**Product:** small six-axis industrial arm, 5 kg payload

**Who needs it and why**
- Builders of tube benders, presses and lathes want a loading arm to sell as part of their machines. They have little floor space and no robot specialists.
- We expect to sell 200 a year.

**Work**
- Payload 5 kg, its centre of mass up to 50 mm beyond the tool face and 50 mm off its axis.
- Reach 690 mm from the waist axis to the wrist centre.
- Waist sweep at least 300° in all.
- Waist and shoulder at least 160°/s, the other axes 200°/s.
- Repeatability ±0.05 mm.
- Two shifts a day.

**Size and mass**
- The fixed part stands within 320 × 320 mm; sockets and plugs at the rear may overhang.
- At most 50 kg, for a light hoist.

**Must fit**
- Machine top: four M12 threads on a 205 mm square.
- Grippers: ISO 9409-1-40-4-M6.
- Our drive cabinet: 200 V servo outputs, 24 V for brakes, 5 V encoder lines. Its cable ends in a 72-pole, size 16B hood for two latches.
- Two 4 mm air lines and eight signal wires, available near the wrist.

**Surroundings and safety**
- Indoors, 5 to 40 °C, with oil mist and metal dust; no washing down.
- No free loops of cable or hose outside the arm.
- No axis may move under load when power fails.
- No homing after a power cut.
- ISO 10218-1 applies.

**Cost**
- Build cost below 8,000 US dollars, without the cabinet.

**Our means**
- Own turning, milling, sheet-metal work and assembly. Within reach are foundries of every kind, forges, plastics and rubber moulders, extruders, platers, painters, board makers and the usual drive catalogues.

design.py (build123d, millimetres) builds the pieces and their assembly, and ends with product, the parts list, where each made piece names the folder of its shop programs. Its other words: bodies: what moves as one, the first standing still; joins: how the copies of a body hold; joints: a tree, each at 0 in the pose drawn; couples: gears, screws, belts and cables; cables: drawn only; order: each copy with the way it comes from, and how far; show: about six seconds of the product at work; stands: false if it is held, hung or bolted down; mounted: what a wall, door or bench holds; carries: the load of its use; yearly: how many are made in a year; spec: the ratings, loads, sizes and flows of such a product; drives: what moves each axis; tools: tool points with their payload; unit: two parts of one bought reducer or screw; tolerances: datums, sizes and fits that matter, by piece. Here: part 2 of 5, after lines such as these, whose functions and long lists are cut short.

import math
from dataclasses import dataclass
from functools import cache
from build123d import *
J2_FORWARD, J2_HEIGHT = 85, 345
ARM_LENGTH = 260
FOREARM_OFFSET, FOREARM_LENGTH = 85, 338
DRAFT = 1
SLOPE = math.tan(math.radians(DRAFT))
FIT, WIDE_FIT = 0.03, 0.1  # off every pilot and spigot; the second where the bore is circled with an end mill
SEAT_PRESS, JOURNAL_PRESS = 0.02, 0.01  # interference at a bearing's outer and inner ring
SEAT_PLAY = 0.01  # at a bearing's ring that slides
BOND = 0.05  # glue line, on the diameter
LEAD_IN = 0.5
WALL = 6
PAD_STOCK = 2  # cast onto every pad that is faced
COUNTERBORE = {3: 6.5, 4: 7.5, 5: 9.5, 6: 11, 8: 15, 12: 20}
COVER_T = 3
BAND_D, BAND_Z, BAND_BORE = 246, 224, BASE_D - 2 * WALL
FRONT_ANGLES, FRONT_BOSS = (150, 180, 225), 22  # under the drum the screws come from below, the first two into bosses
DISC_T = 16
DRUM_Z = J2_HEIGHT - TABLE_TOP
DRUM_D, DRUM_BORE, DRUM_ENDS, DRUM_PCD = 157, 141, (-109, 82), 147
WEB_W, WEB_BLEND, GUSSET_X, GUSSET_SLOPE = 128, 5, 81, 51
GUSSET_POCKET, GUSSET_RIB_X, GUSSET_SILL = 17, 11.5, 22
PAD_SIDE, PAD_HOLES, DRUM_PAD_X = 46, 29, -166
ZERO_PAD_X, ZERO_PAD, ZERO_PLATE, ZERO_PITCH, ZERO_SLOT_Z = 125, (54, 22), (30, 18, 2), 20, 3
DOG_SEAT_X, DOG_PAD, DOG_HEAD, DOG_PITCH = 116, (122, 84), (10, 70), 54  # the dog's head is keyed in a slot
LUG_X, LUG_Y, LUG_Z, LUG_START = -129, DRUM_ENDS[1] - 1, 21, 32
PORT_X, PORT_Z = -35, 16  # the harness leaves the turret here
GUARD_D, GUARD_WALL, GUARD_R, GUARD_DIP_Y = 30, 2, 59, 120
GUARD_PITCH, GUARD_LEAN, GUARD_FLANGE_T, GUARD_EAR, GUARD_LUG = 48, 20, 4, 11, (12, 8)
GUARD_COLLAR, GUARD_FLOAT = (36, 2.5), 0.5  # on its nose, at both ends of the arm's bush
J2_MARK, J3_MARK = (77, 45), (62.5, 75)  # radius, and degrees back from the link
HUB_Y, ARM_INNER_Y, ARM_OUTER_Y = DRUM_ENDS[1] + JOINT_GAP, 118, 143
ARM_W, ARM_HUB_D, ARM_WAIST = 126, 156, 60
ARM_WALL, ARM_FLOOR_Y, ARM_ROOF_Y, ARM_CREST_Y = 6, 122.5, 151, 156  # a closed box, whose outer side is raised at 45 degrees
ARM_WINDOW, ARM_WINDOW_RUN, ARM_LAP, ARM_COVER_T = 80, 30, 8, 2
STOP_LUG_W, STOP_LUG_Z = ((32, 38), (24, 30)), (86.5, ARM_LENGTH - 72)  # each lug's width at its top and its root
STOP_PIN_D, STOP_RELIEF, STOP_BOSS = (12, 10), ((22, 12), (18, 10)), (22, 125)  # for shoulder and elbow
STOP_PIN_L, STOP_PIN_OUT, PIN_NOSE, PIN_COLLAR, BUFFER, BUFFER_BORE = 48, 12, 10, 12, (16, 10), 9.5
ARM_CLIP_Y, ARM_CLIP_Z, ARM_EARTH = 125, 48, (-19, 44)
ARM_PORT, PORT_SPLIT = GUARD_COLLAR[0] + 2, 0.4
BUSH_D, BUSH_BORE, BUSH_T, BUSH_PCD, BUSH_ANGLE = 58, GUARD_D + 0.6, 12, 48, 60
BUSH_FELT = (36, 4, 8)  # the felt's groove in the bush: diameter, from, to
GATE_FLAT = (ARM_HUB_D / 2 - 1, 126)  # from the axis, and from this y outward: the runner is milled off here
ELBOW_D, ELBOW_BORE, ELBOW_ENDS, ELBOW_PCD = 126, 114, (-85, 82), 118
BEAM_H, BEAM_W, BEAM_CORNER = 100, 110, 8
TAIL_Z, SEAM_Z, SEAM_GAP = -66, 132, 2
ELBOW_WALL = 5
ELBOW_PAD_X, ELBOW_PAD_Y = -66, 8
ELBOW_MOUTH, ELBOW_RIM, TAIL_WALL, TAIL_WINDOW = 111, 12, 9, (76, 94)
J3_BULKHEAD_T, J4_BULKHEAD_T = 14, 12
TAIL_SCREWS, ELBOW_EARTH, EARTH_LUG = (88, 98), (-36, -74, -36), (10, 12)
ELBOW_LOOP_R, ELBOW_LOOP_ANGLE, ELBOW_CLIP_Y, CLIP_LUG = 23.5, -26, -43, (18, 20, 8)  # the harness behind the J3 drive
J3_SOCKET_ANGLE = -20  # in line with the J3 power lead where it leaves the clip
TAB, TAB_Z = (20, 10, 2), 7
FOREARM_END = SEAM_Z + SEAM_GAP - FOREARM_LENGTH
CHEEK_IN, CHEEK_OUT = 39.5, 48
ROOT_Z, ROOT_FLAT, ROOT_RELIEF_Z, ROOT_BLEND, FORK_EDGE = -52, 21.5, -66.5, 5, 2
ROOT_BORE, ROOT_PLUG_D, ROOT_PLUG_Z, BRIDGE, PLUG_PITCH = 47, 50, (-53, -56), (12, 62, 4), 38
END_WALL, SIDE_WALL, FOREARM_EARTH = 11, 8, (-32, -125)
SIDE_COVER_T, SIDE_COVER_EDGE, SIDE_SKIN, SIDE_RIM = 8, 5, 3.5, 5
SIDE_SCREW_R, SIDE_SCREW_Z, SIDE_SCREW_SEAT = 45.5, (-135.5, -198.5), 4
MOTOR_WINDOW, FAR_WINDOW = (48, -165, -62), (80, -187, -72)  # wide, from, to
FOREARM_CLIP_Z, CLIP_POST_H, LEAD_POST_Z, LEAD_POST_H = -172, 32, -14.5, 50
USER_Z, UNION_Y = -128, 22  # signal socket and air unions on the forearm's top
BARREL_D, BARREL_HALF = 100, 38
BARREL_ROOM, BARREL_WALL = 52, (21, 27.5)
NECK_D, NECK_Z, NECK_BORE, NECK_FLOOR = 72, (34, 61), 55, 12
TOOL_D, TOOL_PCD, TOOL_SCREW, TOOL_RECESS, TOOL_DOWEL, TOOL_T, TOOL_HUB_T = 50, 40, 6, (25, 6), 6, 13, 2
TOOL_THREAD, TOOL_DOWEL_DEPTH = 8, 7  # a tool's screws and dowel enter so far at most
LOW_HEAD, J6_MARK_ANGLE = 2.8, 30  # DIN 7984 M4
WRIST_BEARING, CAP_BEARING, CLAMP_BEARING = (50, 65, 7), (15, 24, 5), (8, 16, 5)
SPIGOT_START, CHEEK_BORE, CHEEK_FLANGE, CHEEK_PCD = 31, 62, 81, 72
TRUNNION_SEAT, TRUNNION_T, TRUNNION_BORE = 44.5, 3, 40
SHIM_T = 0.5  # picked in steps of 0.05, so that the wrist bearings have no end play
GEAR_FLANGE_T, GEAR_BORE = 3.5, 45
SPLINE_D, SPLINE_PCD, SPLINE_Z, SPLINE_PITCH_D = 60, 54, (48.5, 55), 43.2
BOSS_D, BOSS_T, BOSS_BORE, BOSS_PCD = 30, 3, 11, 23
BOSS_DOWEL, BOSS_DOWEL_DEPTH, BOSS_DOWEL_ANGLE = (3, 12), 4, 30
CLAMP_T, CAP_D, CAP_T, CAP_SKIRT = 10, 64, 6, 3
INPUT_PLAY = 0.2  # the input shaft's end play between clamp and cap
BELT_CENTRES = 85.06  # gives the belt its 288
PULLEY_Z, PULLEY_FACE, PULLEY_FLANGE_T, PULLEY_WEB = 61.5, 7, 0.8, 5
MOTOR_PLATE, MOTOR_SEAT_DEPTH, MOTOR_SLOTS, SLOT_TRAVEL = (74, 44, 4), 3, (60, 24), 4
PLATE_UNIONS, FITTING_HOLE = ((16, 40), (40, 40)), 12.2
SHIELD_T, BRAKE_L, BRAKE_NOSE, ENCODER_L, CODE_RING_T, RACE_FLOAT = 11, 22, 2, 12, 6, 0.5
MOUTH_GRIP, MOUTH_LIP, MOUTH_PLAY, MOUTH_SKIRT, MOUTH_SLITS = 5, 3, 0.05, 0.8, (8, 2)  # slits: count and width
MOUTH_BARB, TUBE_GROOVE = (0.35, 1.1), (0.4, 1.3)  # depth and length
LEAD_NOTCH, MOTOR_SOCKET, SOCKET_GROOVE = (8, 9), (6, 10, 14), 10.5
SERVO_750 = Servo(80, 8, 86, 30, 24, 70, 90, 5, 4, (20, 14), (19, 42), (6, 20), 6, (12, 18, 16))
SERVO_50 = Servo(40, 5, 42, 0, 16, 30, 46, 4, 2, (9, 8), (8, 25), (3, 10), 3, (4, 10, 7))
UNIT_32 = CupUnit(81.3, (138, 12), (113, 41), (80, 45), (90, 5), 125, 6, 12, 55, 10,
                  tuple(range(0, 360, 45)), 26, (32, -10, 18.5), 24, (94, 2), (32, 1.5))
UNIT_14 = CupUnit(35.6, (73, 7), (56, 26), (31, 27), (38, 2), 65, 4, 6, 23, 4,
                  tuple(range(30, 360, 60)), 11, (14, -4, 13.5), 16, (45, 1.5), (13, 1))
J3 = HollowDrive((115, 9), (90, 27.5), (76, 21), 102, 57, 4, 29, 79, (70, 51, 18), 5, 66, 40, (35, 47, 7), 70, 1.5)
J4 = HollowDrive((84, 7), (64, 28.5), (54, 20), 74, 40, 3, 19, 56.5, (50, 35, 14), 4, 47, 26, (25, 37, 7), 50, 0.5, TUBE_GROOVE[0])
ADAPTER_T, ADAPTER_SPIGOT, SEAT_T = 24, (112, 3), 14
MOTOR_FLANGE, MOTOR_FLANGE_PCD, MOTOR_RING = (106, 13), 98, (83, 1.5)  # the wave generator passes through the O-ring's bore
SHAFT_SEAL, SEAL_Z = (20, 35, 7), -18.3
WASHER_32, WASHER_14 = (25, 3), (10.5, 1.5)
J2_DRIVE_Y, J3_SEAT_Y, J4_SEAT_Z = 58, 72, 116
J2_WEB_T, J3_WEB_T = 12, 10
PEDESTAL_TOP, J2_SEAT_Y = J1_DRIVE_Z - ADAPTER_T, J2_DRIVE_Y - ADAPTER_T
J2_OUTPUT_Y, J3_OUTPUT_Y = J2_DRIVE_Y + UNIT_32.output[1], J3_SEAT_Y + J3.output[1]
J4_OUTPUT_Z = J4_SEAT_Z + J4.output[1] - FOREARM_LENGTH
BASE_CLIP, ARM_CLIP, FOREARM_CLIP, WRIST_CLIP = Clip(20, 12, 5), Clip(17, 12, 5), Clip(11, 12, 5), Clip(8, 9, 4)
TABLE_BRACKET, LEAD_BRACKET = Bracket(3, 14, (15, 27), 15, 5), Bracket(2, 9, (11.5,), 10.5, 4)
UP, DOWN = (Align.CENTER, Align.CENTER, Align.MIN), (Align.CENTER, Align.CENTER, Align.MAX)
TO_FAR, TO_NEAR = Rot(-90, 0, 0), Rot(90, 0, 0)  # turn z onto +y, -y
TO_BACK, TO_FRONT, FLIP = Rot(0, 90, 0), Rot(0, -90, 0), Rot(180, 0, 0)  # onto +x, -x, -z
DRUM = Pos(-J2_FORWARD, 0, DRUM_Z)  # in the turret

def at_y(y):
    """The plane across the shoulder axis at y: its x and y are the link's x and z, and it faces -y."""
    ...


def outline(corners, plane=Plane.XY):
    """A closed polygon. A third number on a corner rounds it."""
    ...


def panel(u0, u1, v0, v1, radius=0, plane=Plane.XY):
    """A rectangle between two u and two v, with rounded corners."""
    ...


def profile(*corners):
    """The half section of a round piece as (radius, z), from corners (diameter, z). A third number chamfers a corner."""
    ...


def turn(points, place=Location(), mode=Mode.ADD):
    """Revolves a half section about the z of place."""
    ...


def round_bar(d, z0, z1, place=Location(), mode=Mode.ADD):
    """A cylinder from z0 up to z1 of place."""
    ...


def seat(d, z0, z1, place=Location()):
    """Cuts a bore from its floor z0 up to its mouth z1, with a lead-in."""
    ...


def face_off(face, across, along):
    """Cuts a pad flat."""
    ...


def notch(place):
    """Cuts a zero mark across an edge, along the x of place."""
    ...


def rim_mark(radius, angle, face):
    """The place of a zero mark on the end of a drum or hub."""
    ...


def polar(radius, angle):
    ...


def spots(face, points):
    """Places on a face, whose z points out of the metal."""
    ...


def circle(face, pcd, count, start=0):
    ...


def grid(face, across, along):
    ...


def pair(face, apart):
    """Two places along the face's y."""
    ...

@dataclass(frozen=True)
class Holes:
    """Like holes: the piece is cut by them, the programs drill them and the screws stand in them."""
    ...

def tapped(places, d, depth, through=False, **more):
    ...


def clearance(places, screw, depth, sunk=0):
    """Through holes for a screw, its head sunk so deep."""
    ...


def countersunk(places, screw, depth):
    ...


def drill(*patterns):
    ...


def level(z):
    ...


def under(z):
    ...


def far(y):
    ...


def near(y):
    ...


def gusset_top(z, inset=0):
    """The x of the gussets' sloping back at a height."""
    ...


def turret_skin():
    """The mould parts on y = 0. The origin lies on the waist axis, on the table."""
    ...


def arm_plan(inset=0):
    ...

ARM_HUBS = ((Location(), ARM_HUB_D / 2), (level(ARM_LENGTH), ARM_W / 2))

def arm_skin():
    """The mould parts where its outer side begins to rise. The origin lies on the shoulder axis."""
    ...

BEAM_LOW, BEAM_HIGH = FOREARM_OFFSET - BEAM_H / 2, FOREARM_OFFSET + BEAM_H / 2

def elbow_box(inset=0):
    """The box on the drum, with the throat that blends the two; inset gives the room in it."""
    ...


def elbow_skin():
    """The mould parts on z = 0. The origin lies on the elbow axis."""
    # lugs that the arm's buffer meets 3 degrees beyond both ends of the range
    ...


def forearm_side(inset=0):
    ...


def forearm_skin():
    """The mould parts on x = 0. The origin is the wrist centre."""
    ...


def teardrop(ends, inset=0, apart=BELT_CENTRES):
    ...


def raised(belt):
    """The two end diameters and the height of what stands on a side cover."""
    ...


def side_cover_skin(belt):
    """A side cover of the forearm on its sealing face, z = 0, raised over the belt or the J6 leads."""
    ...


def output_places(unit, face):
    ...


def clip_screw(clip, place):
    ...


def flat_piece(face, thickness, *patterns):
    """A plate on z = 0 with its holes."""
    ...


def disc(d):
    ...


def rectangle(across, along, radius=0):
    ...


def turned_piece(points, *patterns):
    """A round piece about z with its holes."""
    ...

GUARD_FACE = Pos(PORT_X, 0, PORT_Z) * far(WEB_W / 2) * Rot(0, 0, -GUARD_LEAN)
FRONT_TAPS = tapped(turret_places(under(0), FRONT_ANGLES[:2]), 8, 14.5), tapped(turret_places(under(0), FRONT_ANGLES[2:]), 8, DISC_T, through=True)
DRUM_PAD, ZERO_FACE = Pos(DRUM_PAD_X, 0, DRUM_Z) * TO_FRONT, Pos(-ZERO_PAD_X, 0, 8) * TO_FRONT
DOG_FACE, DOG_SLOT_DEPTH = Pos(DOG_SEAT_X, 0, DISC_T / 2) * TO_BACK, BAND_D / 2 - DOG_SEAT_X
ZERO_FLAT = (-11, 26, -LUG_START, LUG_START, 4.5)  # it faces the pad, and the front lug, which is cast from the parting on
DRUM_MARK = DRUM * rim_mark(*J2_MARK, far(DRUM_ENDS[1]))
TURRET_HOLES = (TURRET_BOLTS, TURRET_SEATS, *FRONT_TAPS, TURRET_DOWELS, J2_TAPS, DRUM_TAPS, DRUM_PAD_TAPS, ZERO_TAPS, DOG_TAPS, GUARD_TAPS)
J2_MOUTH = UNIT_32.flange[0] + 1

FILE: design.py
@cache
def turret_room(stock=0):
    """The hollow of the web and the gussets, and that of the drum with the J2 drive's seat"""
    crest, bore, mouth = DRUM_Z + 30, ADAPTER_SPIGOT[0] / 2 - stock, J2_MOUTH / 2 - stock
    with BuildPart() as room:
        extrude(outline([(-130, -stock), (gusset_top(DISC_T, WALL), -stock), (gusset_top(DISC_T, WALL), DISC_T), (gusset_top(crest, WALL), crest),
                         (-130, crest)], at_y(0)), WEB_W / 2 - GUSSET_POCKET - WALL, both=True)
        extrude(panel(-130, -34, WALL - WEB_W / 2, WEB_W / 2 - WALL, 4, Plane.XY.offset(-stock)), DRUM_Z)
        extrude(panel(-50, 3, 0, WEB_W / 2 - WALL, 4, Plane.XY.offset(-stock)), DRUM_Z - 10 + stock)
        round_bar(BAND_D - 2 * WALL, -stock, crest, mode=Mode.INTERSECT)
        round_bar(DRUM_D - 2, *DRUM_ENDS, DRUM * TO_FAR, Mode.SUBTRACT)
        # bosses under the drum for the front screws
        for place in FRONT_TAPS[0].places:
            round_bar(FRONT_BOSS, -DRUM_Z, stock, place, Mode.SUBTRACT)
        # the harness's port, and the window to the J2 motor's plugs
        round_bar(GUARD_D - 2 * GUARD_WALL, -WALL - 4, 0, GUARD_FACE)
        extrude(panel(PORT_X - 8, PORT_X + 8, -stock, PORT_Z, plane=at_y(WEB_W / 2)), WALL + 4)
        extrude(panel(-J2_FORWARD - 22, -J2_FORWARD + 22, -54, -12, 8, Plane.XY.offset(10)), 30)
        turn([(0, DRUM_ENDS[0] - stock), (DRUM_BORE / 2, DRUM_ENDS[0] - stock), (DRUM_BORE / 2, J2_SEAT_Y - SEAT_T, 4),
              (bore, J2_SEAT_Y - SEAT_T), (bore, J2_SEAT_Y + stock),
              (mouth, J2_SEAT_Y + stock), (mouth, DRUM_ENDS[1] + stock), (0, DRUM_ENDS[1] + stock)], DRUM * TO_FAR)
    return room.part


def make_turret():
    with BuildPart() as turret:
        add(turret_skin())
        add(turret_room(), mode=Mode.SUBTRACT)
        seat(ADAPTER_SPIGOT[0], J2_SEAT_Y - SEAT_T, J2_SEAT_Y, DRUM * TO_FAR)
        seat(J2_MOUTH, J2_SEAT_Y, DRUM_ENDS[1], DRUM * TO_FAR)
        face_off(DRUM_PAD, PAD_SIDE + 4, PAD_SIDE + 4)
        extrude(ZERO_FACE * panel(*ZERO_FLAT), -ZERO_PAD_X - LUG_X + 1, mode=Mode.SUBTRACT)
        extrude(DOG_FACE * rectangle(2 * DISC_T, DOG_HEAD[1]), DOG_SLOT_DEPTH + 1, mode=Mode.SUBTRACT)
        notch(DRUM_MARK)
        drill(*TURRET_HOLES)
    return turret.part


def make_shoulder_cover():
    return flat_piece(disc(round(DRUM_D + 2 * DRUM_ENDS[0] * SLOPE) + 1), COVER_T, clearance(circle(level(COVER_T), DRUM_PCD, 4), 3, COVER_T))


# The guard runs under the hub, dips beyond the table and turns back onto the shoulder axis. It is split along its plane, which is z = 0 of both
# halves
GUARD_SPAN = Vector(-J2_FORWARD - PORT_X, 0, DRUM_Z - PORT_Z)
GUARD = Location(Plane((PORT_X, 0, PORT_Z), x_dir=GUARD_SPAN, z_dir=GUARD_SPAN.cross(Vector(0, 1, 0))))  # in the turret
DIP_ANGLE = math.degrees(math.acos(GUARD_SPAN.length / 2 / GUARD_R))
GUARD_DIP, GUARD_NOSE = Pos(-GUARD_R, GUARD_DIP_Y), Pos(GUARD_SPAN.length, 0) * TO_FAR
GUARD_BEND = GUARD_DIP * Pos(*polar(2 * GUARD_R, DIP_ANGLE))
GUARD_TURN_Y = GUARD_BEND.position.Y
GUARD_JOINTS = clearance(spots(GUARD_BEND * level(GUARD_LUG[1] / 2), [polar(GUARD_R - GUARD_D / 2 - 4.5, angle) for angle in (30, 150)]),
                         3, GUARD_LUG[1])
GUARD_EARS = [GUARD.inverse() * GUARD_FACE * Rot(0, 0, angle) for angle in (90, 270)]
GUARD_BOLTS = clearance([ear * Pos(0, -GUARD_PITCH / 2, GUARD_FLANGE_T + 0.5) for ear in GUARD_EARS], 4, GUARD_FLANGE_T + 0.5)
BUSH_Y = ARM_CREST_Y + ARM_COVER_T
COLLAR_Y = (BUSH_Y - GUARD_FLOAT - GUARD_COLLAR[1], BUSH_Y + BUSH_T + GUARD_FLOAT)


def guard_duct(d):
    round_bar(d, WEB_W / 2, GUARD_DIP_Y, TO_FAR)
    for centre, angle in ((GUARD_DIP, DIP_ANGLE), (GUARD_BEND, 180 + DIP_ANGLE)):
        revolve(centre * Pos(GUARD_R, 0) * TO_FAR * disc(d), Axis(centre), angle)
    round_bar(d, COLLAR_Y[0], GUARD_TURN_Y, GUARD_NOSE)


@cache
def guard_room():
    """The harness's way through the guard, flared at the nose."""
    bore = GUARD_D - 2 * GUARD_WALL
    with BuildPart() as room:
        guard_duct(bore)
        turn(profile((0, 0), (GUARD_D, 0), (bore, 3), (0, 3)), GUARD_NOSE * level(COLLAR_Y[0]))
    return room.part


def guard_half(keep, *patterns):
    (collar, thick), out = GUARD_COLLAR, GUARD_PITCH / 2 + GUARD_EAR
    crown, lean = abs(GUARD_BOLTS.places[0].position.Z) * SLOPE / 2, (collar - GUARD_D) / 2 * math.tan(math.radians(5 * DRAFT))
    ridge, tip = GUARD_FLANGE_T + crown, GUARD_FLANGE_T + crown - out * SLOPE / 2
    with BuildPart() as guard:
        # the flange: an ear on each half, with half the usual draft under the washer
        for ear in GUARD_EARS:
            extrude(ear * teardrop((GUARD_D + 1, GUARD_EAR), apart=GUARD_PITCH / 2), 2 * GUARD_FLANGE_T)
        extrude(Pos(0, WEB_W / 2) * outline([(0, -out), (tip, -out), (ridge, 0), (tip, out), (0, out)], Plane.YZ),
                GUARD_D, both=True, mode=Mode.INTERSECT)
        guard_duct(GUARD_D)
        for place in GUARD_JOINTS.places:
            extrude(place * level(-GUARD_LUG[1] / 2) * disc(GUARD_LUG[0]), GUARD_LUG[1] / 2, both=True, taper=2 * DRAFT)
        # the nose turns in the arm's bush, between two collars
        for y in COLLAR_Y:
            turn(profile((0, 0), (GUARD_D, 0), (collar, lean), (collar, thick - lean), (GUARD_D, thick), (0, thick)), GUARD_NOSE * level(y))
        add(guard_room(), mode=Mode.SUBTRACT)
        drill(GUARD_JOINTS, *patterns)
        split(bisect_by=Plane.XY, keep=keep)
    return guard.part


def make_cable_guard():
    return guard_half(Keep.TOP, GUARD_BOLTS)


def make_guard_lid():
    return guard_half(Keep.BOTTOM, GUARD_BOLTS)


# ================================================================ upper arm
ARM_TOP = level(ARM_LENGTH)
J2_WEB_Y, J3_WEB_Y = J2_OUTPUT_Y + J2_WEB_T, J3_OUTPUT_Y + J3_WEB_T
# each hub: its place and radius, the pocket that covers the reducer, the pilot, the face under the screws
ARM_SEATS = ((*ARM_HUBS[0], 140, J2_OUTPUT_Y - 3, UNIT_32.output[0], J2_OUTPUT_Y, 76, J2_WEB_Y),
             (*ARM_HUBS[1], 113, J3_OUTPUT_Y - 2, J3.output[0], J3_OUTPUT_Y, 68, J3_WEB_Y))
POCKET_FLOORS, FLOOR_STOCK = (UNIT_32.body[0] + 4, J3.body[0] + 4), 1.6  # milled where a reducer's housing runs past
# a window over each hub's screws and clip, with the screws of its cover
ARM_WINDOWS = [level(z) * near(ARM_CREST_Y) for z in (ARM_WINDOW_RUN / 2, ARM_LENGTH - ARM_WINDOW_RUN / 2)]
WINDOW_SCREW = Vector(polar((ARM_WINDOW + ARM_LAP) / 2, 45)) + Vector(0, ARM_WINDOW_RUN / 2)
ARM_CLIPS = [level(z) * far(ARM_CLIP_Y) for z in (ARM_CLIP_Z, ARM_LENGTH - ARM_CLIP_Z)]
HUB_MARKS = (rim_mark(*J2_MARK, near(HUB_Y)), ARM_TOP * rim_mark(*J3_MARK, near(HUB_Y)))
J2_BOLTS = clearance(output_places(UNIT_32, far(J2_WEB_Y)), UNIT_32.out_screw, J2_WEB_T)
J3_BOLTS = clearance(circle(ARM_TOP * far(J3_WEB_Y), J3.out_pcd, 12), J3.screw, J3_WEB_T)
ARM_TAPS = tapped([place for window in ARM_WINDOWS for place in grid(window * FLIP, 2 * WINDOW_SCREW.X, 2 * WINDOW_SCREW.Y)],
                  3, ARM_CREST_Y - ARM_ROOF_Y, through=True)
ARM_CLIP_TAPS = tapped([clip_screw(ARM_CLIP, place) for place in ARM_CLIPS], ARM_CLIP.screw, 9)
STOP_PIN_BORES = [Holes("ream", [level(z) * near(HUB_Y)], d, STOP_PIN_L - STOP_PIN_OUT, through=False, counterbore=relief)
                  for z, d, relief in zip(STOP_LUG_Z, STOP_PIN_D, STOP_RELIEF)]
ARM_EARTH_TAP = tapped([Pos(ARM_EARTH[0], 0, ARM_EARTH[1]) * far(ARM_CLIP_Y)], 4, 8.5)
ARM_HOLES = (J2_BOLTS, J3_BOLTS, ARM_TAPS, ARM_CLIP_TAPS, *STOP_PIN_BORES, ARM_EARTH_TAP)


def arm_window(lap=0):
    with BuildSketch() as window:
        SlotCenterToCenter(ARM_WINDOW_RUN, ARM_WINDOW + 2 * lap, rotation=90)
    return window.sketch


@cache
def arm_room(stock=0):
    """The hollow of the box, in which the harness lies"""
    eaves = at_y(ARM_OUTER_Y - 1) * arm_plan(ARM_WALL)
    with BuildPart() as room:
        extrude(eaves, ARM_OUTER_Y - 1 - ARM_FLOOR_Y, taper=2 * DRAFT)
        fillet(room.faces().sort_by(Axis.Y)[0].edges(), 2)
        extrude(eaves, ARM_OUTER_Y - 1 - ARM_ROOF_Y, taper=45)
        for window in ARM_WINDOWS:
            extrude(window * level(-stock) * arm_window(), ARM_CREST_Y - ARM_ROOF_Y + 1 + stock)
        for hub, r, *_, web_y in ARM_SEATS:
            turn([(0, web_y + PAD_STOCK), (r - ARM_WALL - 3, web_y + PAD_STOCK, 3), (r - ARM_WALL - 2, ARM_FLOOR_Y + 1), (0, ARM_FLOOR_Y + 1)],
                 hub * TO_FAR)
        with Locations(*ARM_CLIP_TAPS.places, *ARM_EARTH_TAP.places):
            Cone(7, 6, ARM_CLIP_Y - J3_WEB_Y, align=DOWN, mode=Mode.SUBTRACT)
        # bosses over the seats of the stop pins
        with Locations(*[level(z) * far(STOP_BOSS[1]) for z in STOP_LUG_Z]):
            Cone(STOP_BOSS[0] / 2, STOP_BOSS[0] / 2 - 3, 3, align=DOWN, mode=Mode.SUBTRACT)
    return room.part


@cache
def arm_casting():
    """The arm's outside, with the pocket in each hub that covers the reducer."""
    with BuildPart() as arm:
        add(arm_skin())
        for hub, _, pocket, pocket_y, *_ in ARM_SEATS:
            turn([(0, HUB_Y), (pocket / 2 + 0.3, HUB_Y), (pocket / 2 - 0.3, pocket_y - FLOOR_STOCK, 2), (0, pocket_y - FLOOR_STOCK)],
                 hub * TO_FAR, Mode.SUBTRACT)
    return arm.part


def make_upper_arm():
    with BuildPart() as arm:
        add(arm_casting())
        add(arm_room(), mode=Mode.SUBTRACT)
        for (hub, _, _, pocket_y, pilot, output_y, face, web_y), floor in zip(ARM_SEATS, POCKET_FLOORS):
            round_bar(floor, HUB_Y, pocket_y, hub * TO_FAR, Mode.SUBTRACT)
            seat(pilot, -output_y, -pocket_y, hub * TO_NEAR)
            round_bar(face, web_y, web_y + PAD_STOCK + 1, hub * TO_FAR, Mode.SUBTRACT)
        seat(J3.tube_d + BOND, J3_OUTPUT_Y, J3_WEB_Y, ARM_TOP * TO_FAR)
        face_off(Pos(0, GATE_FLAT[1] + ARM_W / 2, -GATE_FLAT[0]) * FLIP, ARM_W, ARM_W)
        for mark in HUB_MARKS:
            notch(mark)
        drill(*ARM_HOLES)
    return arm.part


def make_arm_cover():
    """Over the window at the elbow"""
    return flat_piece(arm_window(ARM_LAP), ARM_COVER_T, clearance(grid(level(ARM_COVER_T), 2 * WINDOW_SCREW.X, 2 * WINDOW_SCREW.Y), 3, ARM_COVER_T))


def bush_places(face):
    return spots(face, [polar(BUSH_PCD / 2, side * BUSH_ANGLE) for side in (-1, 1)])


BUSH_TAPS = tapped(bush_places(level(BUSH_T)), 3, BUSH_T, through=True)


def make_port_cover():
    """Two of them close the window at the shoulder round the guard's nose, and come off sideways with their bushes"""
    port = Pos(0, -ARM_WINDOW_RUN / 2, ARM_COVER_T)
    with BuildPart() as half:
        add(make_arm_cover())
        drill(Holes("drill", [port], ARM_PORT, ARM_COVER_T), clearance(bush_places(port), 3, ARM_COVER_T))
        split(bisect_by=Plane.YZ.offset(PORT_SPLIT / 2))
    return half.part


def port_bush_outline():
    with BuildSketch() as sketch:
        Circle(BUSH_D / 2)
        Circle(BUSH_BORE / 2, mode=Mode.SUBTRACT)
        split(bisect_by=Plane.YZ.offset(PORT_SPLIT / 2))
        fillet(sketch.vertices(), 1)
    return sketch.sketch


def make_port_bush():
    """Two of them carry the guard's nose, across and along the shoulder axis"""
    with BuildPart() as bush:
        add(flat_piece(port_bush_outline(), BUSH_T, BUSH_TAPS))
        round_bar(*BUSH_FELT, mode=Mode.SUBTRACT)
    return bush.part


def make_bush_felt():
    """Half a ring, as it sits between its groove and the guard's nose. The two halves meet"""
    d, low, high = BUSH_FELT
    with BuildPart() as felt:
        turn(profile((GUARD_D + SEAT_PLAY, low), (d + SEAT_PRESS, low), (d + SEAT_PRESS, high), (GUARD_D + SEAT_PLAY, high)))
        split(bisect_by=Plane.YZ)
    return felt.part


# The stops' rubber takes a touch at teaching speed, 0.5 J. A runaway at full speed with the payload, rotor included, bends the soft pin where it
# stands free in its relief, and pin and rubber are then renewed. The 12 pin yields at 115 N m and passes 8 kN: the waist's 48 J bend it by
# 24 degrees, the shoulder's 39 J by 19. The 10 pin yields at 67 N m and passes 5.6 kN: the elbow's 27 J bend it and its buffer by 20.
def stop_pin_profile(d):
    """The origin is its foot. The buffer lies on the nose, against a collar that stands clear of the relief."""
    shank, collar, mouth, nose = d - BOND, PIN_COLLAR - BOND, STOP_PIN_L - STOP_PIN_OUT, STOP_PIN_L - BUFFER[1]
    step = [(shank, mouth), (collar, mouth)] * (d < PIN_COLLAR)
    return profile((0, 0), (shank, 0, LEAD_IN), *step, (collar, nose), (PIN_NOSE, nose), (PIN_NOSE, STOP_PIN_L, 1), (0, STOP_PIN_L))


def make_stop_pin():
    """For the waist and the shoulder"""
    return turned_piece(stop_pin_profile(STOP_PIN_D[0]))


def make_elbow_stop_pin():
    return turned_piece(stop_pin_profile(STOP_PIN_D[1]))


def make_stop_buffer():
    """A length of rubber tube, stretched over a stop pin's nose."""
    return turned_piece(profile((BUFFER_BORE, 0), (BUFFER[0], 0), BUFFER, (BUFFER_BORE, BUFFER[1])))


# ================================================================ elbow housing
J4_AXIS = Pos(FOREARM_OFFSET, 0)
TAB_X = BEAM_LOW + 0.2  # the flat under the elbow's zero tab
J3_SEAT = far(J3_SEAT_Y) * Rot(0, 0, -J3_SOCKET_ANGLE)
J3_TAPS = tapped(circle(J3_SEAT, J3.pcd, 12), J3.screw, 9)
J4_TAPS = tapped(circle(J4_AXIS * level(J4_SEAT_Z), J4.pcd, 12), J4.screw, 7)
ELBOW_TAPS = tapped(circle(near(ELBOW_ENDS[0]), ELBOW_PCD, 4), 3, 6)
TAIL_TAPS = tapped(grid(J4_AXIS * under(TAIL_Z), *TAIL_SCREWS), 3, 6)
ELBOW_PAD, TAB_FLAT = Pos(ELBOW_PAD_X, ELBOW_PAD_Y) * TO_FRONT, (-6, 20, -TAB[0] / 2 - 2, TAB[0] / 2 + 2, 4.5)
ELBOW_PAD_TAPS = tapped(grid(ELBOW_PAD, PAD_HOLES, PAD_HOLES), 5, 6)
ELBOW_TAB_TAP = tapped([Pos(TAB_X, 0, SEAM_Z + SEAM_GAP / 2 - TAB_Z) * TO_FRONT], 3, WALL, through=True)
ELBOW_EARTH_TAP = tapped([Pos(*ELBOW_EARTH) * TO_NEAR], 4, 8.5)
LOOP_X, LOOP_Z = polar(2 * ELBOW_LOOP_R, ELBOW_LOOP_ANGLE)
ELBOW_CLIP = Pos(LOOP_X, ELBOW_CLIP_Y, LOOP_Z + ARM_CLIP.height) * FLIP
ELBOW_CLIP_TAP = tapped([clip_screw(ARM_CLIP, ELBOW_CLIP)], ARM_CLIP.screw, CLIP_LUG[2], through=True)
ELBOW_MARK, SEAM_MARK = rim_mark(*J3_MARK, far(ELBOW_ENDS[1])), Pos(BEAM_HIGH, 0, SEAM_Z)
ELBOW_HOLES = (J3_TAPS, J4_TAPS, ELBOW_TAPS, TAIL_TAPS, ELBOW_PAD_TAPS, ELBOW_TAB_TAP, ELBOW_EARTH_TAP, ELBOW_CLIP_TAP)
J3_MOUTH, J4_MOUTH, SEAM_WINDOW = J3.flange[0] + 1, J4.flange[0] + 1, (BEAM_H - 2 * WALL, BEAM_W - 2 * WALL, BEAM_CORNER)

@cache
def elbow_room(stock=0):
    """The hollow of drum and box, with a bulkhead for each hollow drive"""
    bore, mouth, inner = J3.body[0] / 2 - stock, J3_MOUTH / 2 - stock, J3_SEAT_Y - J3_BULKHEAD_T
    with BuildPart() as room:
        add(elbow_box(ELBOW_WALL))
        extrude(panel(-10, BEAM_HIGH + 10, -BEAM_W, BEAM_W, plane=Plane.XY.offset(TAIL_Z + TAIL_WALL)),
                J4_SEAT_Z - J4_BULKHEAD_T - TAIL_Z - TAIL_WALL, mode=Mode.INTERSECT)
        extrude(J4_AXIS * level(TAIL_Z - stock) * rectangle(*TAIL_WINDOW, 8), TAIL_WALL + 2 + stock)
        round_bar(J4.body[0] - 2 * stock, J4_SEAT_Z - J4_BULKHEAD_T - 1, J4_SEAT_Z + PAD_STOCK, J4_AXIS)
        extrude(J4_AXIS * level(J4_SEAT_Z + PAD_STOCK) * rectangle(*SEAM_WINDOW), SEAM_Z + stock - J4_SEAT_Z - PAD_STOCK)
        turn([(0, ELBOW_ENDS[0] - stock), (ELBOW_MOUTH / 2, ELBOW_ENDS[0] - stock), (ELBOW_MOUTH / 2, ELBOW_ENDS[0] + ELBOW_RIM - 3),
              (ELBOW_BORE / 2, ELBOW_ENDS[0] + ELBOW_RIM), (ELBOW_BORE / 2, inner, 3),
              (bore, inner), (bore, J3_SEAT_Y + stock), (mouth, J3_SEAT_Y + stock), (mouth, ELBOW_ENDS[1] + stock), (0, ELBOW_ENDS[1] + stock)],
             TO_FAR)
        # lugs for the harness's clip and the earth screw
        extrude(ELBOW_CLIP_TAP.places[0] * panel(-CLIP_LUG[0] / 2, CLIP_LUG[0] / 2, -7, CLIP_LUG[1] - 7, 3), -CLIP_LUG[2], mode=Mode.SUBTRACT)
        with BuildSketch(Plane(ELBOW_EARTH_TAP.places[0])):
            SlotCenterPoint(polar(-4, 45), (0, 0), EARTH_LUG[0])
        extrude(amount=-EARTH_LUG[1], mode=Mode.SUBTRACT)
    return room.part


def make_elbow_housing():
    with BuildPart() as elbow:
        add(elbow_skin())
        add(elbow_room(), mode=Mode.SUBTRACT)
        seat(J3.body[0], J3_SEAT_Y - J3_BULKHEAD_T, J3_SEAT_Y, TO_FAR)
        round_bar(J4_MOUTH, J4_SEAT_Z, SEAM_Z, J4_AXIS, Mode.SUBTRACT)
        seat(J4.body[0], J4_SEAT_Z - J4_BULKHEAD_T, J4_SEAT_Z, J4_AXIS)
        extrude(ELBOW_TAB_TAP.places[0] * panel(*TAB_FLAT), 3, mode=Mode.SUBTRACT)
        face_off(ELBOW_PAD, PAD_SIDE + 4, PAD_SIDE + 4)
        notch(ELBOW_MARK)
        notch(SEAM_MARK)
        drill(*ELBOW_HOLES)
    return elbow.part


def make_elbow_cover():
    return flat_piece(disc(ELBOW_D), COVER_T, clearance(circle(level(COVER_T), ELBOW_PCD, 4), 3, COVER_T))


def make_tail_cover():
    return flat_piece(rectangle(BEAM_H + 2, BEAM_W + 2, BEAM_CORNER), COVER_T, clearance(grid(level(COVER_T), *TAIL_SCREWS), 3, COVER_T))


# ================================================================ forearm
SIDE_SCREWS = [(0, SIDE_SCREW_R), (-SIDE_SCREW_R, SIDE_SCREW_Z[0]), (SIDE_SCREW_R, SIDE_SCREW_Z[0]), (0, SIDE_SCREW_Z[1])]
NEAR_SIDE, FAR_SIDE = near(-CHEEK_OUT), far(CHEEK_OUT) * Rot(0, 0, 180)  # both with y toward the wrist
MOTOR_SEAT = level(-BELT_CENTRES) * near(MOTOR_SEAT_DEPTH - CHEEK_OUT)
MOTOR_RECESS = (MOTOR_PLATE[0] + 4, MOTOR_PLATE[1] + SLOT_TRAVEL + 2, 5)
J4_WEB_Z = FOREARM_END + END_WALL
J4_BOLTS = clearance(circle(under(J4_OUTPUT_Z), J4.out_pcd, 12), J4.screw, J4_WEB_Z - J4_OUTPUT_Z)
J4_SPOT = Holes("drill", [level(J4_WEB_Z + 1.5)], ROOT_BORE, 1.5, through=False)
NEAR_TAPS, FAR_TAPS = (tapped(spots(side, SIDE_SCREWS), 3, 5) for side in (NEAR_SIDE, FAR_SIDE))
GEAR_TAPS = tapped(circle(NEAR_SIDE, CHEEK_PCD, 6), 3, CHEEK_OUT - CHEEK_IN, through=True)
SHIM_SEAT = TRUNNION_SEAT - SHIM_T
TRUNNION_TAPS = tapped(circle(far(SHIM_SEAT), CHEEK_PCD, 6), 3, SHIM_SEAT - CHEEK_IN, through=True)
MOTOR_TAPS = tapped(grid(MOTOR_SEAT, *MOTOR_SLOTS), 4, SIDE_WALL - MOTOR_SEAT_DEPTH, through=True)
USER_HOLES = Holes("drill", spots(Pos(BEAM_H / 2, 0, USER_Z) * TO_BACK, [(0, y) for y in (0, -UNION_Y, UNION_Y)]),
                   FITTING_HOLE, 5, counterbore=(18, 0.5))
FOREARM_EARTH_TAP = tapped(spots(NEAR_SIDE, [FOREARM_EARTH]), 4, SIDE_WALL, through=True)
FOREARM_TAB_TAP = tapped([Pos(-BEAM_H / 2, 0, FOREARM_END - SEAM_GAP / 2 + TAB_Z) * TO_FRONT], 3, 7)
FOREARM_WINDOWS = ((1, MOTOR_WINDOW), (-1, MOTOR_WINDOW), (-1, FAR_WINDOW))  # 1 is the belt's side
CLIP_POST_TAP = tapped(spots(NEAR_SIDE, [(FOREARM_CLIP.reach, FOREARM_CLIP_Z)]), FOREARM_CLIP.screw, SIDE_WALL, through=True)
CHEEK_MARK, END_MARK = Pos(BEAM_H / 2, CHEEK_IN + 1) * TO_BACK * Rot(0, 0, 90), Pos(BEAM_H / 2, 0) * under(FOREARM_END)
FOREARM_HOLES = (J4_BOLTS, J4_SPOT, NEAR_TAPS, FAR_TAPS, GEAR_TAPS, TRUNNION_TAPS, MOTOR_TAPS, USER_HOLES, FOREARM_TAB_TAP, FOREARM_EARTH_TAP,
                 CLIP_POST_TAP)


@cache
def forearm_room(stock=0):
    """The hollow for the J5 motor, with a window under each side cover"""
    side = [(BEAM_H / 2 - 5, J4_WEB_Z + 1.5, 3), (BEAM_H / 2 - 5, ROOT_RELIEF_Z - 4, 3), (ROOT_FLAT - 1.5, ROOT_Z - WALL)]
    with BuildPart() as room:
        extrude(outline([*side, *[(-x, z, *radius) for x, z, *radius in side[::-1]]], at_y(0)), CHEEK_OUT - SIDE_WALL, both=True)
        for way, (wide, low, high) in FOREARM_WINDOWS:
            extrude(panel(-wide / 2, wide / 2, low, high, 4, at_y(0)), way * (CHEEK_OUT + stock))
    return room.part


def make_forearm():
    with BuildPart() as forearm:
        add(forearm_skin())
        add(forearm_room(), mode=Mode.SUBTRACT)
        # pilot on the J4 output, and the bore of the cable tube
        seat(J4.output[0], -J4_OUTPUT_Z, -FOREARM_END, FLIP)
        round_bar(J4.tube_end_d + BOND, FOREARM_END, J4_WEB_Z + 2, mode=Mode.SUBTRACT)
        # the driver reaches the J4 screws through the fork's root
        round_bar(ROOT_BORE, ROOT_Z - 12, ROOT_Z + 2, mode=Mode.SUBTRACT)
        round_bar(ROOT_PLUG_D, ROOT_PLUG_Z[1], ROOT_Z + 2, mode=Mode.SUBTRACT)
        seat(CHEEK_BORE, 0, CHEEK_OUT, TO_NEAR)
        seat(CHEEK_BORE, 0, SHIM_SEAT, TO_FAR)
        round_bar(CHEEK_FLANGE + 1, SHIM_SEAT, CHEEK_OUT, TO_FAR, Mode.SUBTRACT)
        extrude(MOTOR_SEAT * rectangle(*MOTOR_RECESS), MOTOR_SEAT_DEPTH, mode=Mode.SUBTRACT)
        notch(CHEEK_MARK)
        notch(END_MARK)
        drill(*FOREARM_HOLES)
    return forearm.part


SIDE_HOLES = clearance(spots(under(0), [(x, -y) for x, y in SIDE_SCREWS]), 3, SIDE_COVER_T)
SIDE_SEATS = Holes("drill", spots(level(SIDE_COVER_T), SIDE_SCREWS), COUNTERBORE[3], SIDE_COVER_T - SIDE_SCREW_SEAT, through=False)


@cache
def side_cover_room(belt, stock=0):
    """The hollow of a side cover, inside its rim and the bosses of its screws"""
    depth, (ends, height) = SIDE_COVER_T - SIDE_SKIN, raised(belt)
    with BuildPart() as room:
        with BuildSketch() as plan:
            add(forearm_side(SIDE_RIM))
            with Locations(*SIDE_SCREWS):
                Circle(4, mode=Mode.SUBTRACT)
        extrude(amount=depth, taper=3 * DRAFT)
        extrude(level(depth) * teardrop(ends, SIDE_SKIN - 0.25), height, taper=4 * DRAFT)
        fillet(room.faces().sort_by(Axis.Z)[-1].edges(), 2)
        if stock:
            extrude(plan.sketch, -stock)
    return room.part


def side_cover(belt):
    with BuildPart() as cover:
        add(side_cover_skin(belt))
        add(side_cover_room(belt), mode=Mode.SUBTRACT)
        drill(SIDE_HOLES, SIDE_SEATS)
    return cover.part


def make_belt_cover():
    return side_cover(True)


def make_cheek_cover():
    return side_cover(False)


PLUG_T = ROOT_PLUG_Z[0] - ROOT_PLUG_Z[1]
PLUG_HOLES = countersunk(pair(level(PLUG_T), PLUG_PITCH), 3, PLUG_T)
BRIDGE_TAPS = tapped(pair(level(BRIDGE[2]), PLUG_PITCH), 3, BRIDGE[2], through=True)


def make_root_plug():
    """Two screws draw it against a bridge behind the fork's root"""
    return flat_piece(disc(ROOT_PLUG_D - 0.4), PLUG_T, PLUG_HOLES)


def make_plug_bridge():
    return flat_piece(rectangle(*BRIDGE[:2], 2), BRIDGE[2], BRIDGE_TAPS)


# ================================================================ wrist
J6_DRIVE_Z, J6_MOTOR_Z = NECK_Z[1], NECK_Z[1] - NECK_FLOOR
RACE_SHOULDER, RACE_RELIEF = 60, 0.4  # the shoulder bears on the outer rings only, and the relief frees the inner rings
MOTOR_POCKET, PLUG_SLOT, POCKET_FLOOR = (-21.5, 21.5, -21, 22.5, 5), (-9, 9, 0, 29, 5), 8


def barrel_end(side):
    race = WRIST_BEARING[1] - SEAT_PRESS
    return [(BARREL_D, side * BARREL_HALF, 1), (race, side * BARREL_HALF, LEAD_IN), (race, side * SPIGOT_START), (RACE_SHOULDER, side * SPIGOT_START),
            (RACE_SHOULDER, side * (SPIGOT_START - RACE_RELIEF)), (BARREL_ROOM, side * (SPIGOT_START - RACE_RELIEF))]


BARREL_PROFILE = profile(*barrel_end(1), (BARREL_ROOM, -BARREL_WALL[0]), (BOSS_BORE, -BARREL_WALL[0]), (BOSS_BORE, -BARREL_WALL[1], LEAD_IN),
                         (BARREL_ROOM, -BARREL_WALL[1]), *barrel_end(-1)[::-1])
BOSS_HOLES = countersunk(circle(far(-BARREL_WALL[0]), BOSS_PCD, 6), 4, BARREL_WALL[1] - BARREL_WALL[0])
BOSS_DOWELS = Holes("ream", circle(near(-BARREL_WALL[1]), BOSS_PCD, 2, BOSS_DOWEL_ANGLE), BOSS_DOWEL[0], BOSS_DOWEL_DEPTH, through=False)
NECK_TAPS = tapped(circle(level(NECK_Z[0]), UNIT_14.pcd, UNIT_14.screws), UNIT_14.screw, 7.5)
LEAD_POST_TAP = tapped([level(LEAD_POST_Z) * near(-BARREL_WALL[1])], LEAD_BRACKET.screw, BARREL_WALL[1] - BARREL_WALL[0], through=True)
BARREL_MARK = Pos(BARREL_D / 2, 0) * far(BARREL_HALF)
NECK_MARK, TOOL_MARK = (Rot(0, 0, J6_MARK_ANGLE) * Pos(d / 2, 0, z) for d, z in ((NECK_D, J6_DRIVE_Z), (TOOL_D, TOOL_T)))


def make_wrist_body():
    with BuildPart() as barrel:
        turn(BARREL_PROFILE, TO_FAR)
        round_bar(NECK_D, NECK_Z[0], BARREL_D, mode=Mode.SUBTRACT)
        for pocket in (MOTOR_POCKET, PLUG_SLOT):
            extrude(panel(*pocket, Plane.XY.offset(POCKET_FLOOR)), NECK_Z[0], mode=Mode.SUBTRACT)
        notch(BARREL_MARK)
        drill(BOSS_HOLES, BOSS_DOWELS, NECK_TAPS, LEAD_POST_TAP)
    return barrel.part


def motor_places(servo, face):
    return circle(face, servo.pcd, servo.screws, 45)


NECK_PROFILE = profile((NECK_BORE, NECK_Z[0], LEAD_IN), (NECK_D - WIDE_FIT, NECK_Z[0], LEAD_IN), (NECK_D - WIDE_FIT, J6_DRIVE_Z, LEAD_IN),
                       (UNIT_14.pilot[0], J6_DRIVE_Z, LEAD_IN), (UNIT_14.pilot[0], J6_DRIVE_Z - 2.5),
                       (18, J6_DRIVE_Z - 2.5), (18, J6_MOTOR_Z + 3), (SERVO_50.pilot, J6_MOTOR_Z + 3),
                       (SERVO_50.pilot, J6_MOTOR_Z, LEAD_IN), (NECK_BORE, J6_MOTOR_Z))
NECK_HOLES = (clearance(circle(level(J6_DRIVE_Z), UNIT_14.pcd, UNIT_14.screws), UNIT_14.screw, NECK_Z[1] - NECK_Z[0]),
              tapped(motor_places(SERVO_50, under(J6_MOTOR_Z)), SERVO_50.screw, 6.5))


def marked_piece(points, mark, *patterns):
    with BuildPart() as piece:
        turn(points)
        notch(mark)
        drill(*patterns)
    return piece.part


def make_neck():
    return marked_piece(NECK_PROFILE, NECK_MARK, *NECK_HOLES)


TOOL_FLOOR = TOOL_T - TOOL_RECESS[1]
TOOL_PROFILE = profile((0, -2), (UNIT_14.bore - FIT, -2, 0.3), (UNIT_14.bore - FIT, 0), (UNIT_14.output[0], 0, 0.3), (UNIT_14.output[0], TOOL_HUB_T),
                       (TOOL_D, TOOL_HUB_T, 0.3), (TOOL_D, TOOL_T, LEAD_IN), (TOOL_RECESS[0], TOOL_T, 0.3), (TOOL_RECESS[0], TOOL_FLOOR),
                       (0, TOOL_FLOOR))
TOOL_BOLTS = clearance(output_places(UNIT_14, level(TOOL_T)), UNIT_14.out_screw, TOOL_T, sunk=TOOL_RECESS[1] + LOW_HEAD)
TOOL_TAPS = tapped(circle(level(TOOL_T), TOOL_PCD, 4, 45), TOOL_SCREW, TOOL_THREAD, run_out=1.6)
TOOL_PIN = Holes("ream", circle(level(TOOL_T), TOOL_PCD, 1), TOOL_DOWEL, TOOL_DOWEL_DEPTH, through=False)
TOOL_HOLES = (TOOL_BOLTS, TOOL_TAPS, TOOL_PIN)


def make_tool_flange():
    return marked_piece(TOOL_PROFILE, TOOL_MARK, *TOOL_HOLES)


# ================================================================ made parts of the drives
# The adapter stays under the reducer. The motor leaves to the rear with its flange, seal and wave generator, and the grease is renewed then.
FLANGE_Z, SPIGOT_Z = MOTOR_FLANGE[1] - ADAPTER_T, -ADAPTER_T - ADAPTER_SPIGOT[1]
RING_GROOVE = (MOTOR_RING[0] + 2.8 * MOTOR_RING[1], FLANGE_Z + 0.8 * MOTOR_RING[1])
ADAPTER_PROFILE = profile((UNIT_32.flange[0], 0, LEAD_IN), (UNIT_32.pilot[0], 0, LEAD_IN), (UNIT_32.pilot[0], -5.5), (MOTOR_RING[0], -5.5),
                          (MOTOR_RING[0], RING_GROOVE[1], 0.3), RING_GROOVE, (RING_GROOVE[0], FLANGE_Z), (MOTOR_FLANGE[0] + 1, FLANGE_Z),
                          (MOTOR_FLANGE[0] + 1, SPIGOT_Z, LEAD_IN), (ADAPTER_SPIGOT[0] - WIDE_FIT, SPIGOT_Z, LEAD_IN),
                          (ADAPTER_SPIGOT[0] - WIDE_FIT, -ADAPTER_T), (UNIT_32.flange[0], -ADAPTER_T, LEAD_IN))
ADAPTER_HOLES = (clearance(circle(level(0), UNIT_32.pcd, UNIT_32.screws, 15), UNIT_32.screw, ADAPTER_T),
                 tapped(circle(under(FLANGE_Z), MOTOR_FLANGE_PCD, 4, 20), 4, 6.5))
MOTOR_FLANGE_PROFILE = profile((40, -6.5), (40, -11), (SHAFT_SEAL[1], -11, LEAD_IN), (SHAFT_SEAL[1], SEAL_Z), (28, SEAL_Z),
                               (28, 3.2 - ADAPTER_T), (SERVO_750.pilot, 3.2 - ADAPTER_T), (SERVO_750.pilot, -ADAPTER_T, LEAD_IN),
                               (MOTOR_FLANGE[0], -ADAPTER_T, LEAD_IN), (MOTOR_FLANGE[0], FLANGE_Z, LEAD_IN),
                               (MOTOR_RING[0] - FIT, FLANGE_Z), (MOTOR_RING[0] - FIT, -6.5, LEAD_IN))
MOTOR_FLANGE_HOLES = (clearance([place * level(MOTOR_FLANGE[1]) for place in ADAPTER_HOLES[1].places], 4, MOTOR_FLANGE[1]),
                      tapped(motor_places(SERVO_750, under(-ADAPTER_T)), SERVO_750.screw, 9.5))


def make_motor_adapter():
    return turned_piece(ADAPTER_PROFILE, *ADAPTER_HOLES)


def make_motor_flange():
    return turned_piece(MOTOR_FLANGE_PROFILE, *MOTOR_FLANGE_HOLES)


def ring_profile(bore, outside, height, edge=0.3):
    return profile((bore, 0), (outside, 0, edge), (outside, height, edge), (bore, height))


def end_washer(d, thickness, servo):
    """Holds a wave generator on its motor's shaft."""
    return flat_piece(disc(d), thickness, clearance([level(thickness)], servo.end_screw, thickness))


def make_end_washer():
    return end_washer(*WASHER_32, SERVO_750)


def make_small_end_washer():
    return end_washer(*WASHER_14, SERVO_50)


def tie_places(drive, face):
    return circle(face, drive.end_pcd, 4, 45)


def brake_places(drive, face):
    return circle(face, drive.brake_d - 6, 3, 60)


def encoder_places(drive, face):
    return circle(face, drive.brake_d - 6, 3, 30)


def stator_housing_profile(drive):
    front, seat_d = -drive.body[1], drive.stator[0] + BOND
    return profile((drive.shoulder, front, LEAD_IN), (drive.case_d, front, LEAD_IN), (drive.case_d, drive.shield_z, LEAD_IN),
                   (seat_d, drive.shield_z, LEAD_IN), (seat_d, drive.stack_z), (drive.shoulder, drive.stack_z))


def stator_housing_holes(drive):
    return clearance(tie_places(drive, under(drive.shield_z)), drive.screw, -drive.body[1] - drive.shield_z)


def stator_housing(drive):
    with BuildPart() as housing:
        turn(stator_housing_profile(drive))
        # notch for the phase leads
        extrude(panel(drive.stator[0] / 2 - 3, drive.case_d, -LEAD_NOTCH[0] / 2, LEAD_NOTCH[0] / 2, plane=Plane.XY.offset(drive.shield_z)),
                LEAD_NOTCH[1], mode=Mode.SUBTRACT)
        drill(stator_housing_holes(drive))
    return housing.part


def end_shield_profile(drive):
    """The bearing's outer ring slides in its seat, since the reducer's bearings place the shaft. The same bore centres the brake."""
    spigot, race, floor = drive.stator[0] + BOND - FIT, drive.bearing[1] + SEAT_PLAY, drive.race_z + drive.bearing[2] + RACE_FLOAT
    return profile((race, drive.brake_z, LEAD_IN), (drive.case_d, drive.brake_z, LEAD_IN), (drive.case_d, drive.shield_z, LEAD_IN),
                   (spigot, drive.shield_z), (spigot, drive.shield_z + 1.5, LEAD_IN),
                   (drive.bearing[1] - 3, drive.shield_z + 1.5), (drive.bearing[1] - 3, floor), (race, floor))


def end_shield_holes(drive):
    return clearance(tie_places(drive, under(drive.brake_z)), drive.screw, SHIELD_T), tapped(brake_places(drive, under(drive.brake_z)), 3, 9)


def end_shield(drive):
    with BuildPart() as shield:
        turn(end_shield_profile(drive))
        # the groove sinks the motor's socket, so that the drive passes through its pilot bore
        extrude(panel(drive.groove_x, drive.case_d, -SOCKET_GROOVE / 2, SOCKET_GROOVE / 2, plane=Plane.XY.offset(drive.brake_z)),
                SHIELD_T, mode=Mode.SUBTRACT)
        drill(*end_shield_holes(drive))
    return shield.part


def rotor_shaft_profile(drive):
    front, shoulder, race, socket = -drive.body[1] - 3, drive.stack_z + 2, drive.race_z + drive.bearing[2], drive.stub_d + 12
    journal, ring_seat, ring_stop = drive.bearing[0] + JOURNAL_PRESS, drive.ring_bore - FIT, drive.ring_z + CODE_RING_T
    return profile((drive.stub_d, front, LEAD_IN), (socket, front, LEAD_IN), (socket, shoulder, LEAD_IN),
                   (drive.rotor_bore - BOND, shoulder), (drive.rotor_bore - BOND, race, 0.2), (journal, race),
                   (journal, ring_stop, 0.3), (ring_seat, ring_stop), (ring_seat, drive.end_z + 1, LEAD_IN),
                   (drive.bore, drive.end_z + 1, 0.3), (drive.bore, drive.stub_z), (drive.stub_d, drive.stub_z))


def set_screw_taps(drive):
    return tapped([Rot(0, 0, angle) * Pos(drive.stub_d / 2 + 6, 0, drive.stub_z + 4.5) * TO_BACK for angle in (0, 90)], 4, 6.5, through=True)


def brake_flat(drive):
    """From the axis to each of the two flats that drive the brake disc."""
    return drive.bearing[0] / 2 - 1


def rotor_shaft(drive):
    with BuildPart() as shaft:
        turn(rotor_shaft_profile(drive))
        for side in (-1, 1):
            extrude(panel(side * brake_flat(drive), side * 30, -20, 20, plane=Plane.XY.offset(drive.end_z)),
                    drive.brake_z - 0.5 - drive.end_z, mode=Mode.SUBTRACT)
        drill(set_screw_taps(drive))
    return shaft.part


def tube_ends(drive):
    """The tube stands out at both ends for a mouth ring."""
    return drive.end_z - 1 - MOUTH_GRIP, drive.output[1] + (J3_WEB_T if drive is J3 else J4_WEB_Z - J4_OUTPUT_Z) + 0.5 + MOUTH_GRIP


def tube_length(drive):
    return tube_ends(drive)[1] - tube_ends(drive)[0]


def mouth_ring_profile(drive):
    barb, skirt = drive.tube_end_d - 2 * MOUTH_BARB[0], drive.tube_end_d + MOUTH_PLAY + 2 * MOUTH_SKIRT
    outside, bore = drive.tube_end_d + 5, drive.tube_bore
    return profile((barb, 0.7 - MOUTH_GRIP), (drive.tube_end_d, -MOUTH_GRIP), (skirt, -MOUTH_GRIP), (skirt, 0), (outside, 0, 0.3),
                   (outside, MOUTH_LIP, LEAD_IN), (bore + 4, MOUTH_LIP), (bore + 1.2, MOUTH_LIP - 1), (bore, 0.5), (bore, 0), (barb, 0))


def mouth_undercut(drive):
    """Behind the barb: diameter, from, to."""
    return drive.tube_end_d + MOUTH_PLAY, MOUTH_BARB[1] - MOUTH_GRIP, 0


def mouth_slits(drive):
    return [Rot(0, 0, 360 * k / MOUTH_SLITS[0]) * Pos(drive.tube_end_d / 2, 0) * FLIP for k in range(MOUTH_SLITS[0])]


def mouth_ring(drive):
    with BuildPart() as ring:
        turn(mouth_ring_profile(drive))
        round_bar(*mouth_undercut(drive), mode=Mode.SUBTRACT)
        with Locations(*mouth_slits(drive)):
            Box(4, MOUTH_SLITS[1], MOUTH_GRIP, align=UP, mode=Mode.SUBTRACT)
    return ring.part


def tube_waist(drive):
    """From the rear groove to the lead-in of the bonded seat, which begins at the reducer's output face: corners (diameter, z)."""
    start, end = tube_grooves(drive)[0][1], drive.output[1] - tube_ends(drive)[0]
    return [(drive.tube_end_d, start), (drive.tube_d, start), (drive.tube_d, end), (drive.tube_end_d, end + 2 * LEAD_IN)] if drive.tube_collar else []


def cable_tube_profile(drive):
    outside, bore, length = drive.tube_end_d, drive.tube_bore, tube_length(drive)
    return profile((bore, 0, 0.3), (outside, 0, 0.3), *tube_waist(drive), (outside, length, 0.3), (bore, length, 0.3))


def tube_grooves(drive):
    """For the barbs of the two mouth rings: diameter, from, to."""
    (depth, long), inset = TUBE_GROOVE, MOUTH_GRIP - MOUTH_BARB[1] - 0.1
    return [(drive.tube_end_d - 2 * depth, z, z + long) for z in (inset, tube_length(drive) - inset - long)]


def cable_tube(drive):
    with BuildPart() as tube:
        turn(cable_tube_profile(drive))
        for d, low, high in tube_grooves(drive):
            turn(profile((d, low), (drive.tube_end_d, low), (drive.tube_end_d, high), (d, high)), mode=Mode.SUBTRACT)
    return tube.part


def make_j3_stator_housing():
    return stator_housing(J3)


def make_j4_stator_housing():
    return stator_housing(J4)


def make_j3_end_shield():
    return end_shield(J3)


def make_j4_end_shield():
    return end_shield(J4)


def make_j3_rotor_shaft():
    return rotor_shaft(J3)


def make_j4_rotor_shaft():
    return rotor_shaft(J4)


def make_j3_cable_tube():
    return cable_tube(J3)


def make_j4_cable_tube():
    return cable_tube(J4)


def make_j3_mouth_ring():
    return mouth_ring(J3)


def make_j4_mouth_ring():
    return mouth_ring(J4)


def cheek_spigot(flange_z):
    """From a flange on the cheek inward to the nose that carries a wrist bearing. The outer ring turns and is pressed into the barrel;
    the inner ring stands, so the nose slides into it, and the shim's preload holds it against the shoulder."""
    race, journal = SPIGOT_START + WRIST_BEARING[2], WRIST_BEARING[0] - SEAT_PLAY
    return [(CHEEK_FLANGE, flange_z, 0.3), (CHEEK_BORE - FIT, flange_z), (CHEEK_BORE - FIT, CHEEK_IN + 0.5, LEAD_IN),
            (55, CHEEK_IN + 0.5), (55, race), (journal, race), (journal, SPIGOT_START, LEAD_IN)]


GEAR_TOP, TRUNNION_TOP = CHEEK_OUT + GEAR_FLANGE_T, TRUNNION_SEAT + TRUNNION_T
GEAR_HOUSING_PROFILE = profile(*cheek_spigot(CHEEK_OUT), (GEAR_BORE, SPIGOT_START), (GEAR_BORE, SPLINE_Z[0], 0.3),
                               (SPLINE_D, SPLINE_Z[0]), (SPLINE_D, GEAR_TOP, LEAD_IN), (CHEEK_FLANGE, GEAR_TOP, 0.3))
GEAR_HOUSING_HOLES = (countersunk(circle(level(GEAR_TOP), CHEEK_PCD, 6), 3, GEAR_FLANGE_T),
                      tapped(circle(level(SPLINE_Z[0]), SPLINE_PCD, 8, 22.5), 3, 5.5))
TRUNNION_PROFILE = profile(*cheek_spigot(TRUNNION_SEAT), (TRUNNION_BORE, SPIGOT_START, 1),
                           (TRUNNION_BORE, TRUNNION_TOP, 4), (CHEEK_FLANGE, TRUNNION_TOP, 0.3))
TRUNNION_HOLES = countersunk(circle(level(TRUNNION_TOP), CHEEK_PCD, 6), 3, TRUNNION_T)
CLAMP_Z = BARREL_WALL[1] + BOSS_T
CLAMP_TOP, CAP_TOP = CLAMP_Z + CLAMP_T, SPLINE_Z[1] + CAP_T
CLAMP_RACE = CLAMP_TOP - CLAMP_BEARING[2]
# The two small bearings are pressed onto the shaft by their inner rings, with half the interference. Their outer rings slide in their seats.
CLAMP_JOURNAL, CLAMP_SEAT, CLAMP_FLOOR = CLAMP_BEARING[0] + JOURNAL_PRESS / 2, CLAMP_BEARING[1] + SEAT_PLAY, CLAMP_RACE - INPUT_PLAY
CAP_JOURNAL, CAP_SEAT = CAP_BEARING[0] + JOURNAL_PRESS / 2, CAP_BEARING[1] + SEAT_PLAY
CLAMP_PROFILE = profile((0, BARREL_WALL[0] + 1), (BOSS_BORE - FIT, BARREL_WALL[0] + 1, LEAD_IN), (BOSS_BORE - FIT, CLAMP_Z),
                        (BOSS_D, CLAMP_Z, LEAD_IN), (BOSS_D, CLAMP_TOP, LEAD_IN),
                        (CLAMP_SEAT, CLAMP_TOP, 0.3), (CLAMP_SEAT, CLAMP_FLOOR), (13, CLAMP_FLOOR), (13, CLAMP_RACE - 1), (0, CLAMP_RACE - 1))
CLAMP_TAPS = tapped(circle(level(CLAMP_TOP), BOSS_PCD, 6), 4, CLAMP_T, through=True)
CLAMP_DOWELS = Holes("ream", circle(level(CLAMP_TOP), BOSS_PCD, 2, BOSS_DOWEL_ANGLE), BOSS_DOWEL[0], CLAMP_T)
CAP_PROFILE = profile((SPLINE_D, SPLINE_Z[1] - CAP_SKIRT, LEAD_IN), (CAP_D, SPLINE_Z[1] - CAP_SKIRT, 0.3),
                      (CAP_D, CAP_TOP, LEAD_IN), (21, CAP_TOP), (21, CAP_TOP - 1), (CAP_SEAT, CAP_TOP - 1),
                      (CAP_SEAT, SPLINE_Z[1], 0.3), (SPLINE_D, SPLINE_Z[1]))
CAP_HOLES = clearance(circle(level(CAP_TOP), SPLINE_PCD, 8, 22.5), 3, CAP_T, sunk=3.2)
CAM_Z = (CLAMP_TOP + 1.5, SPLINE_Z[1] - 1)  # the wave generator's hub
INPUT_END = PULLEY_Z + PULLEY_WEB - 0.2
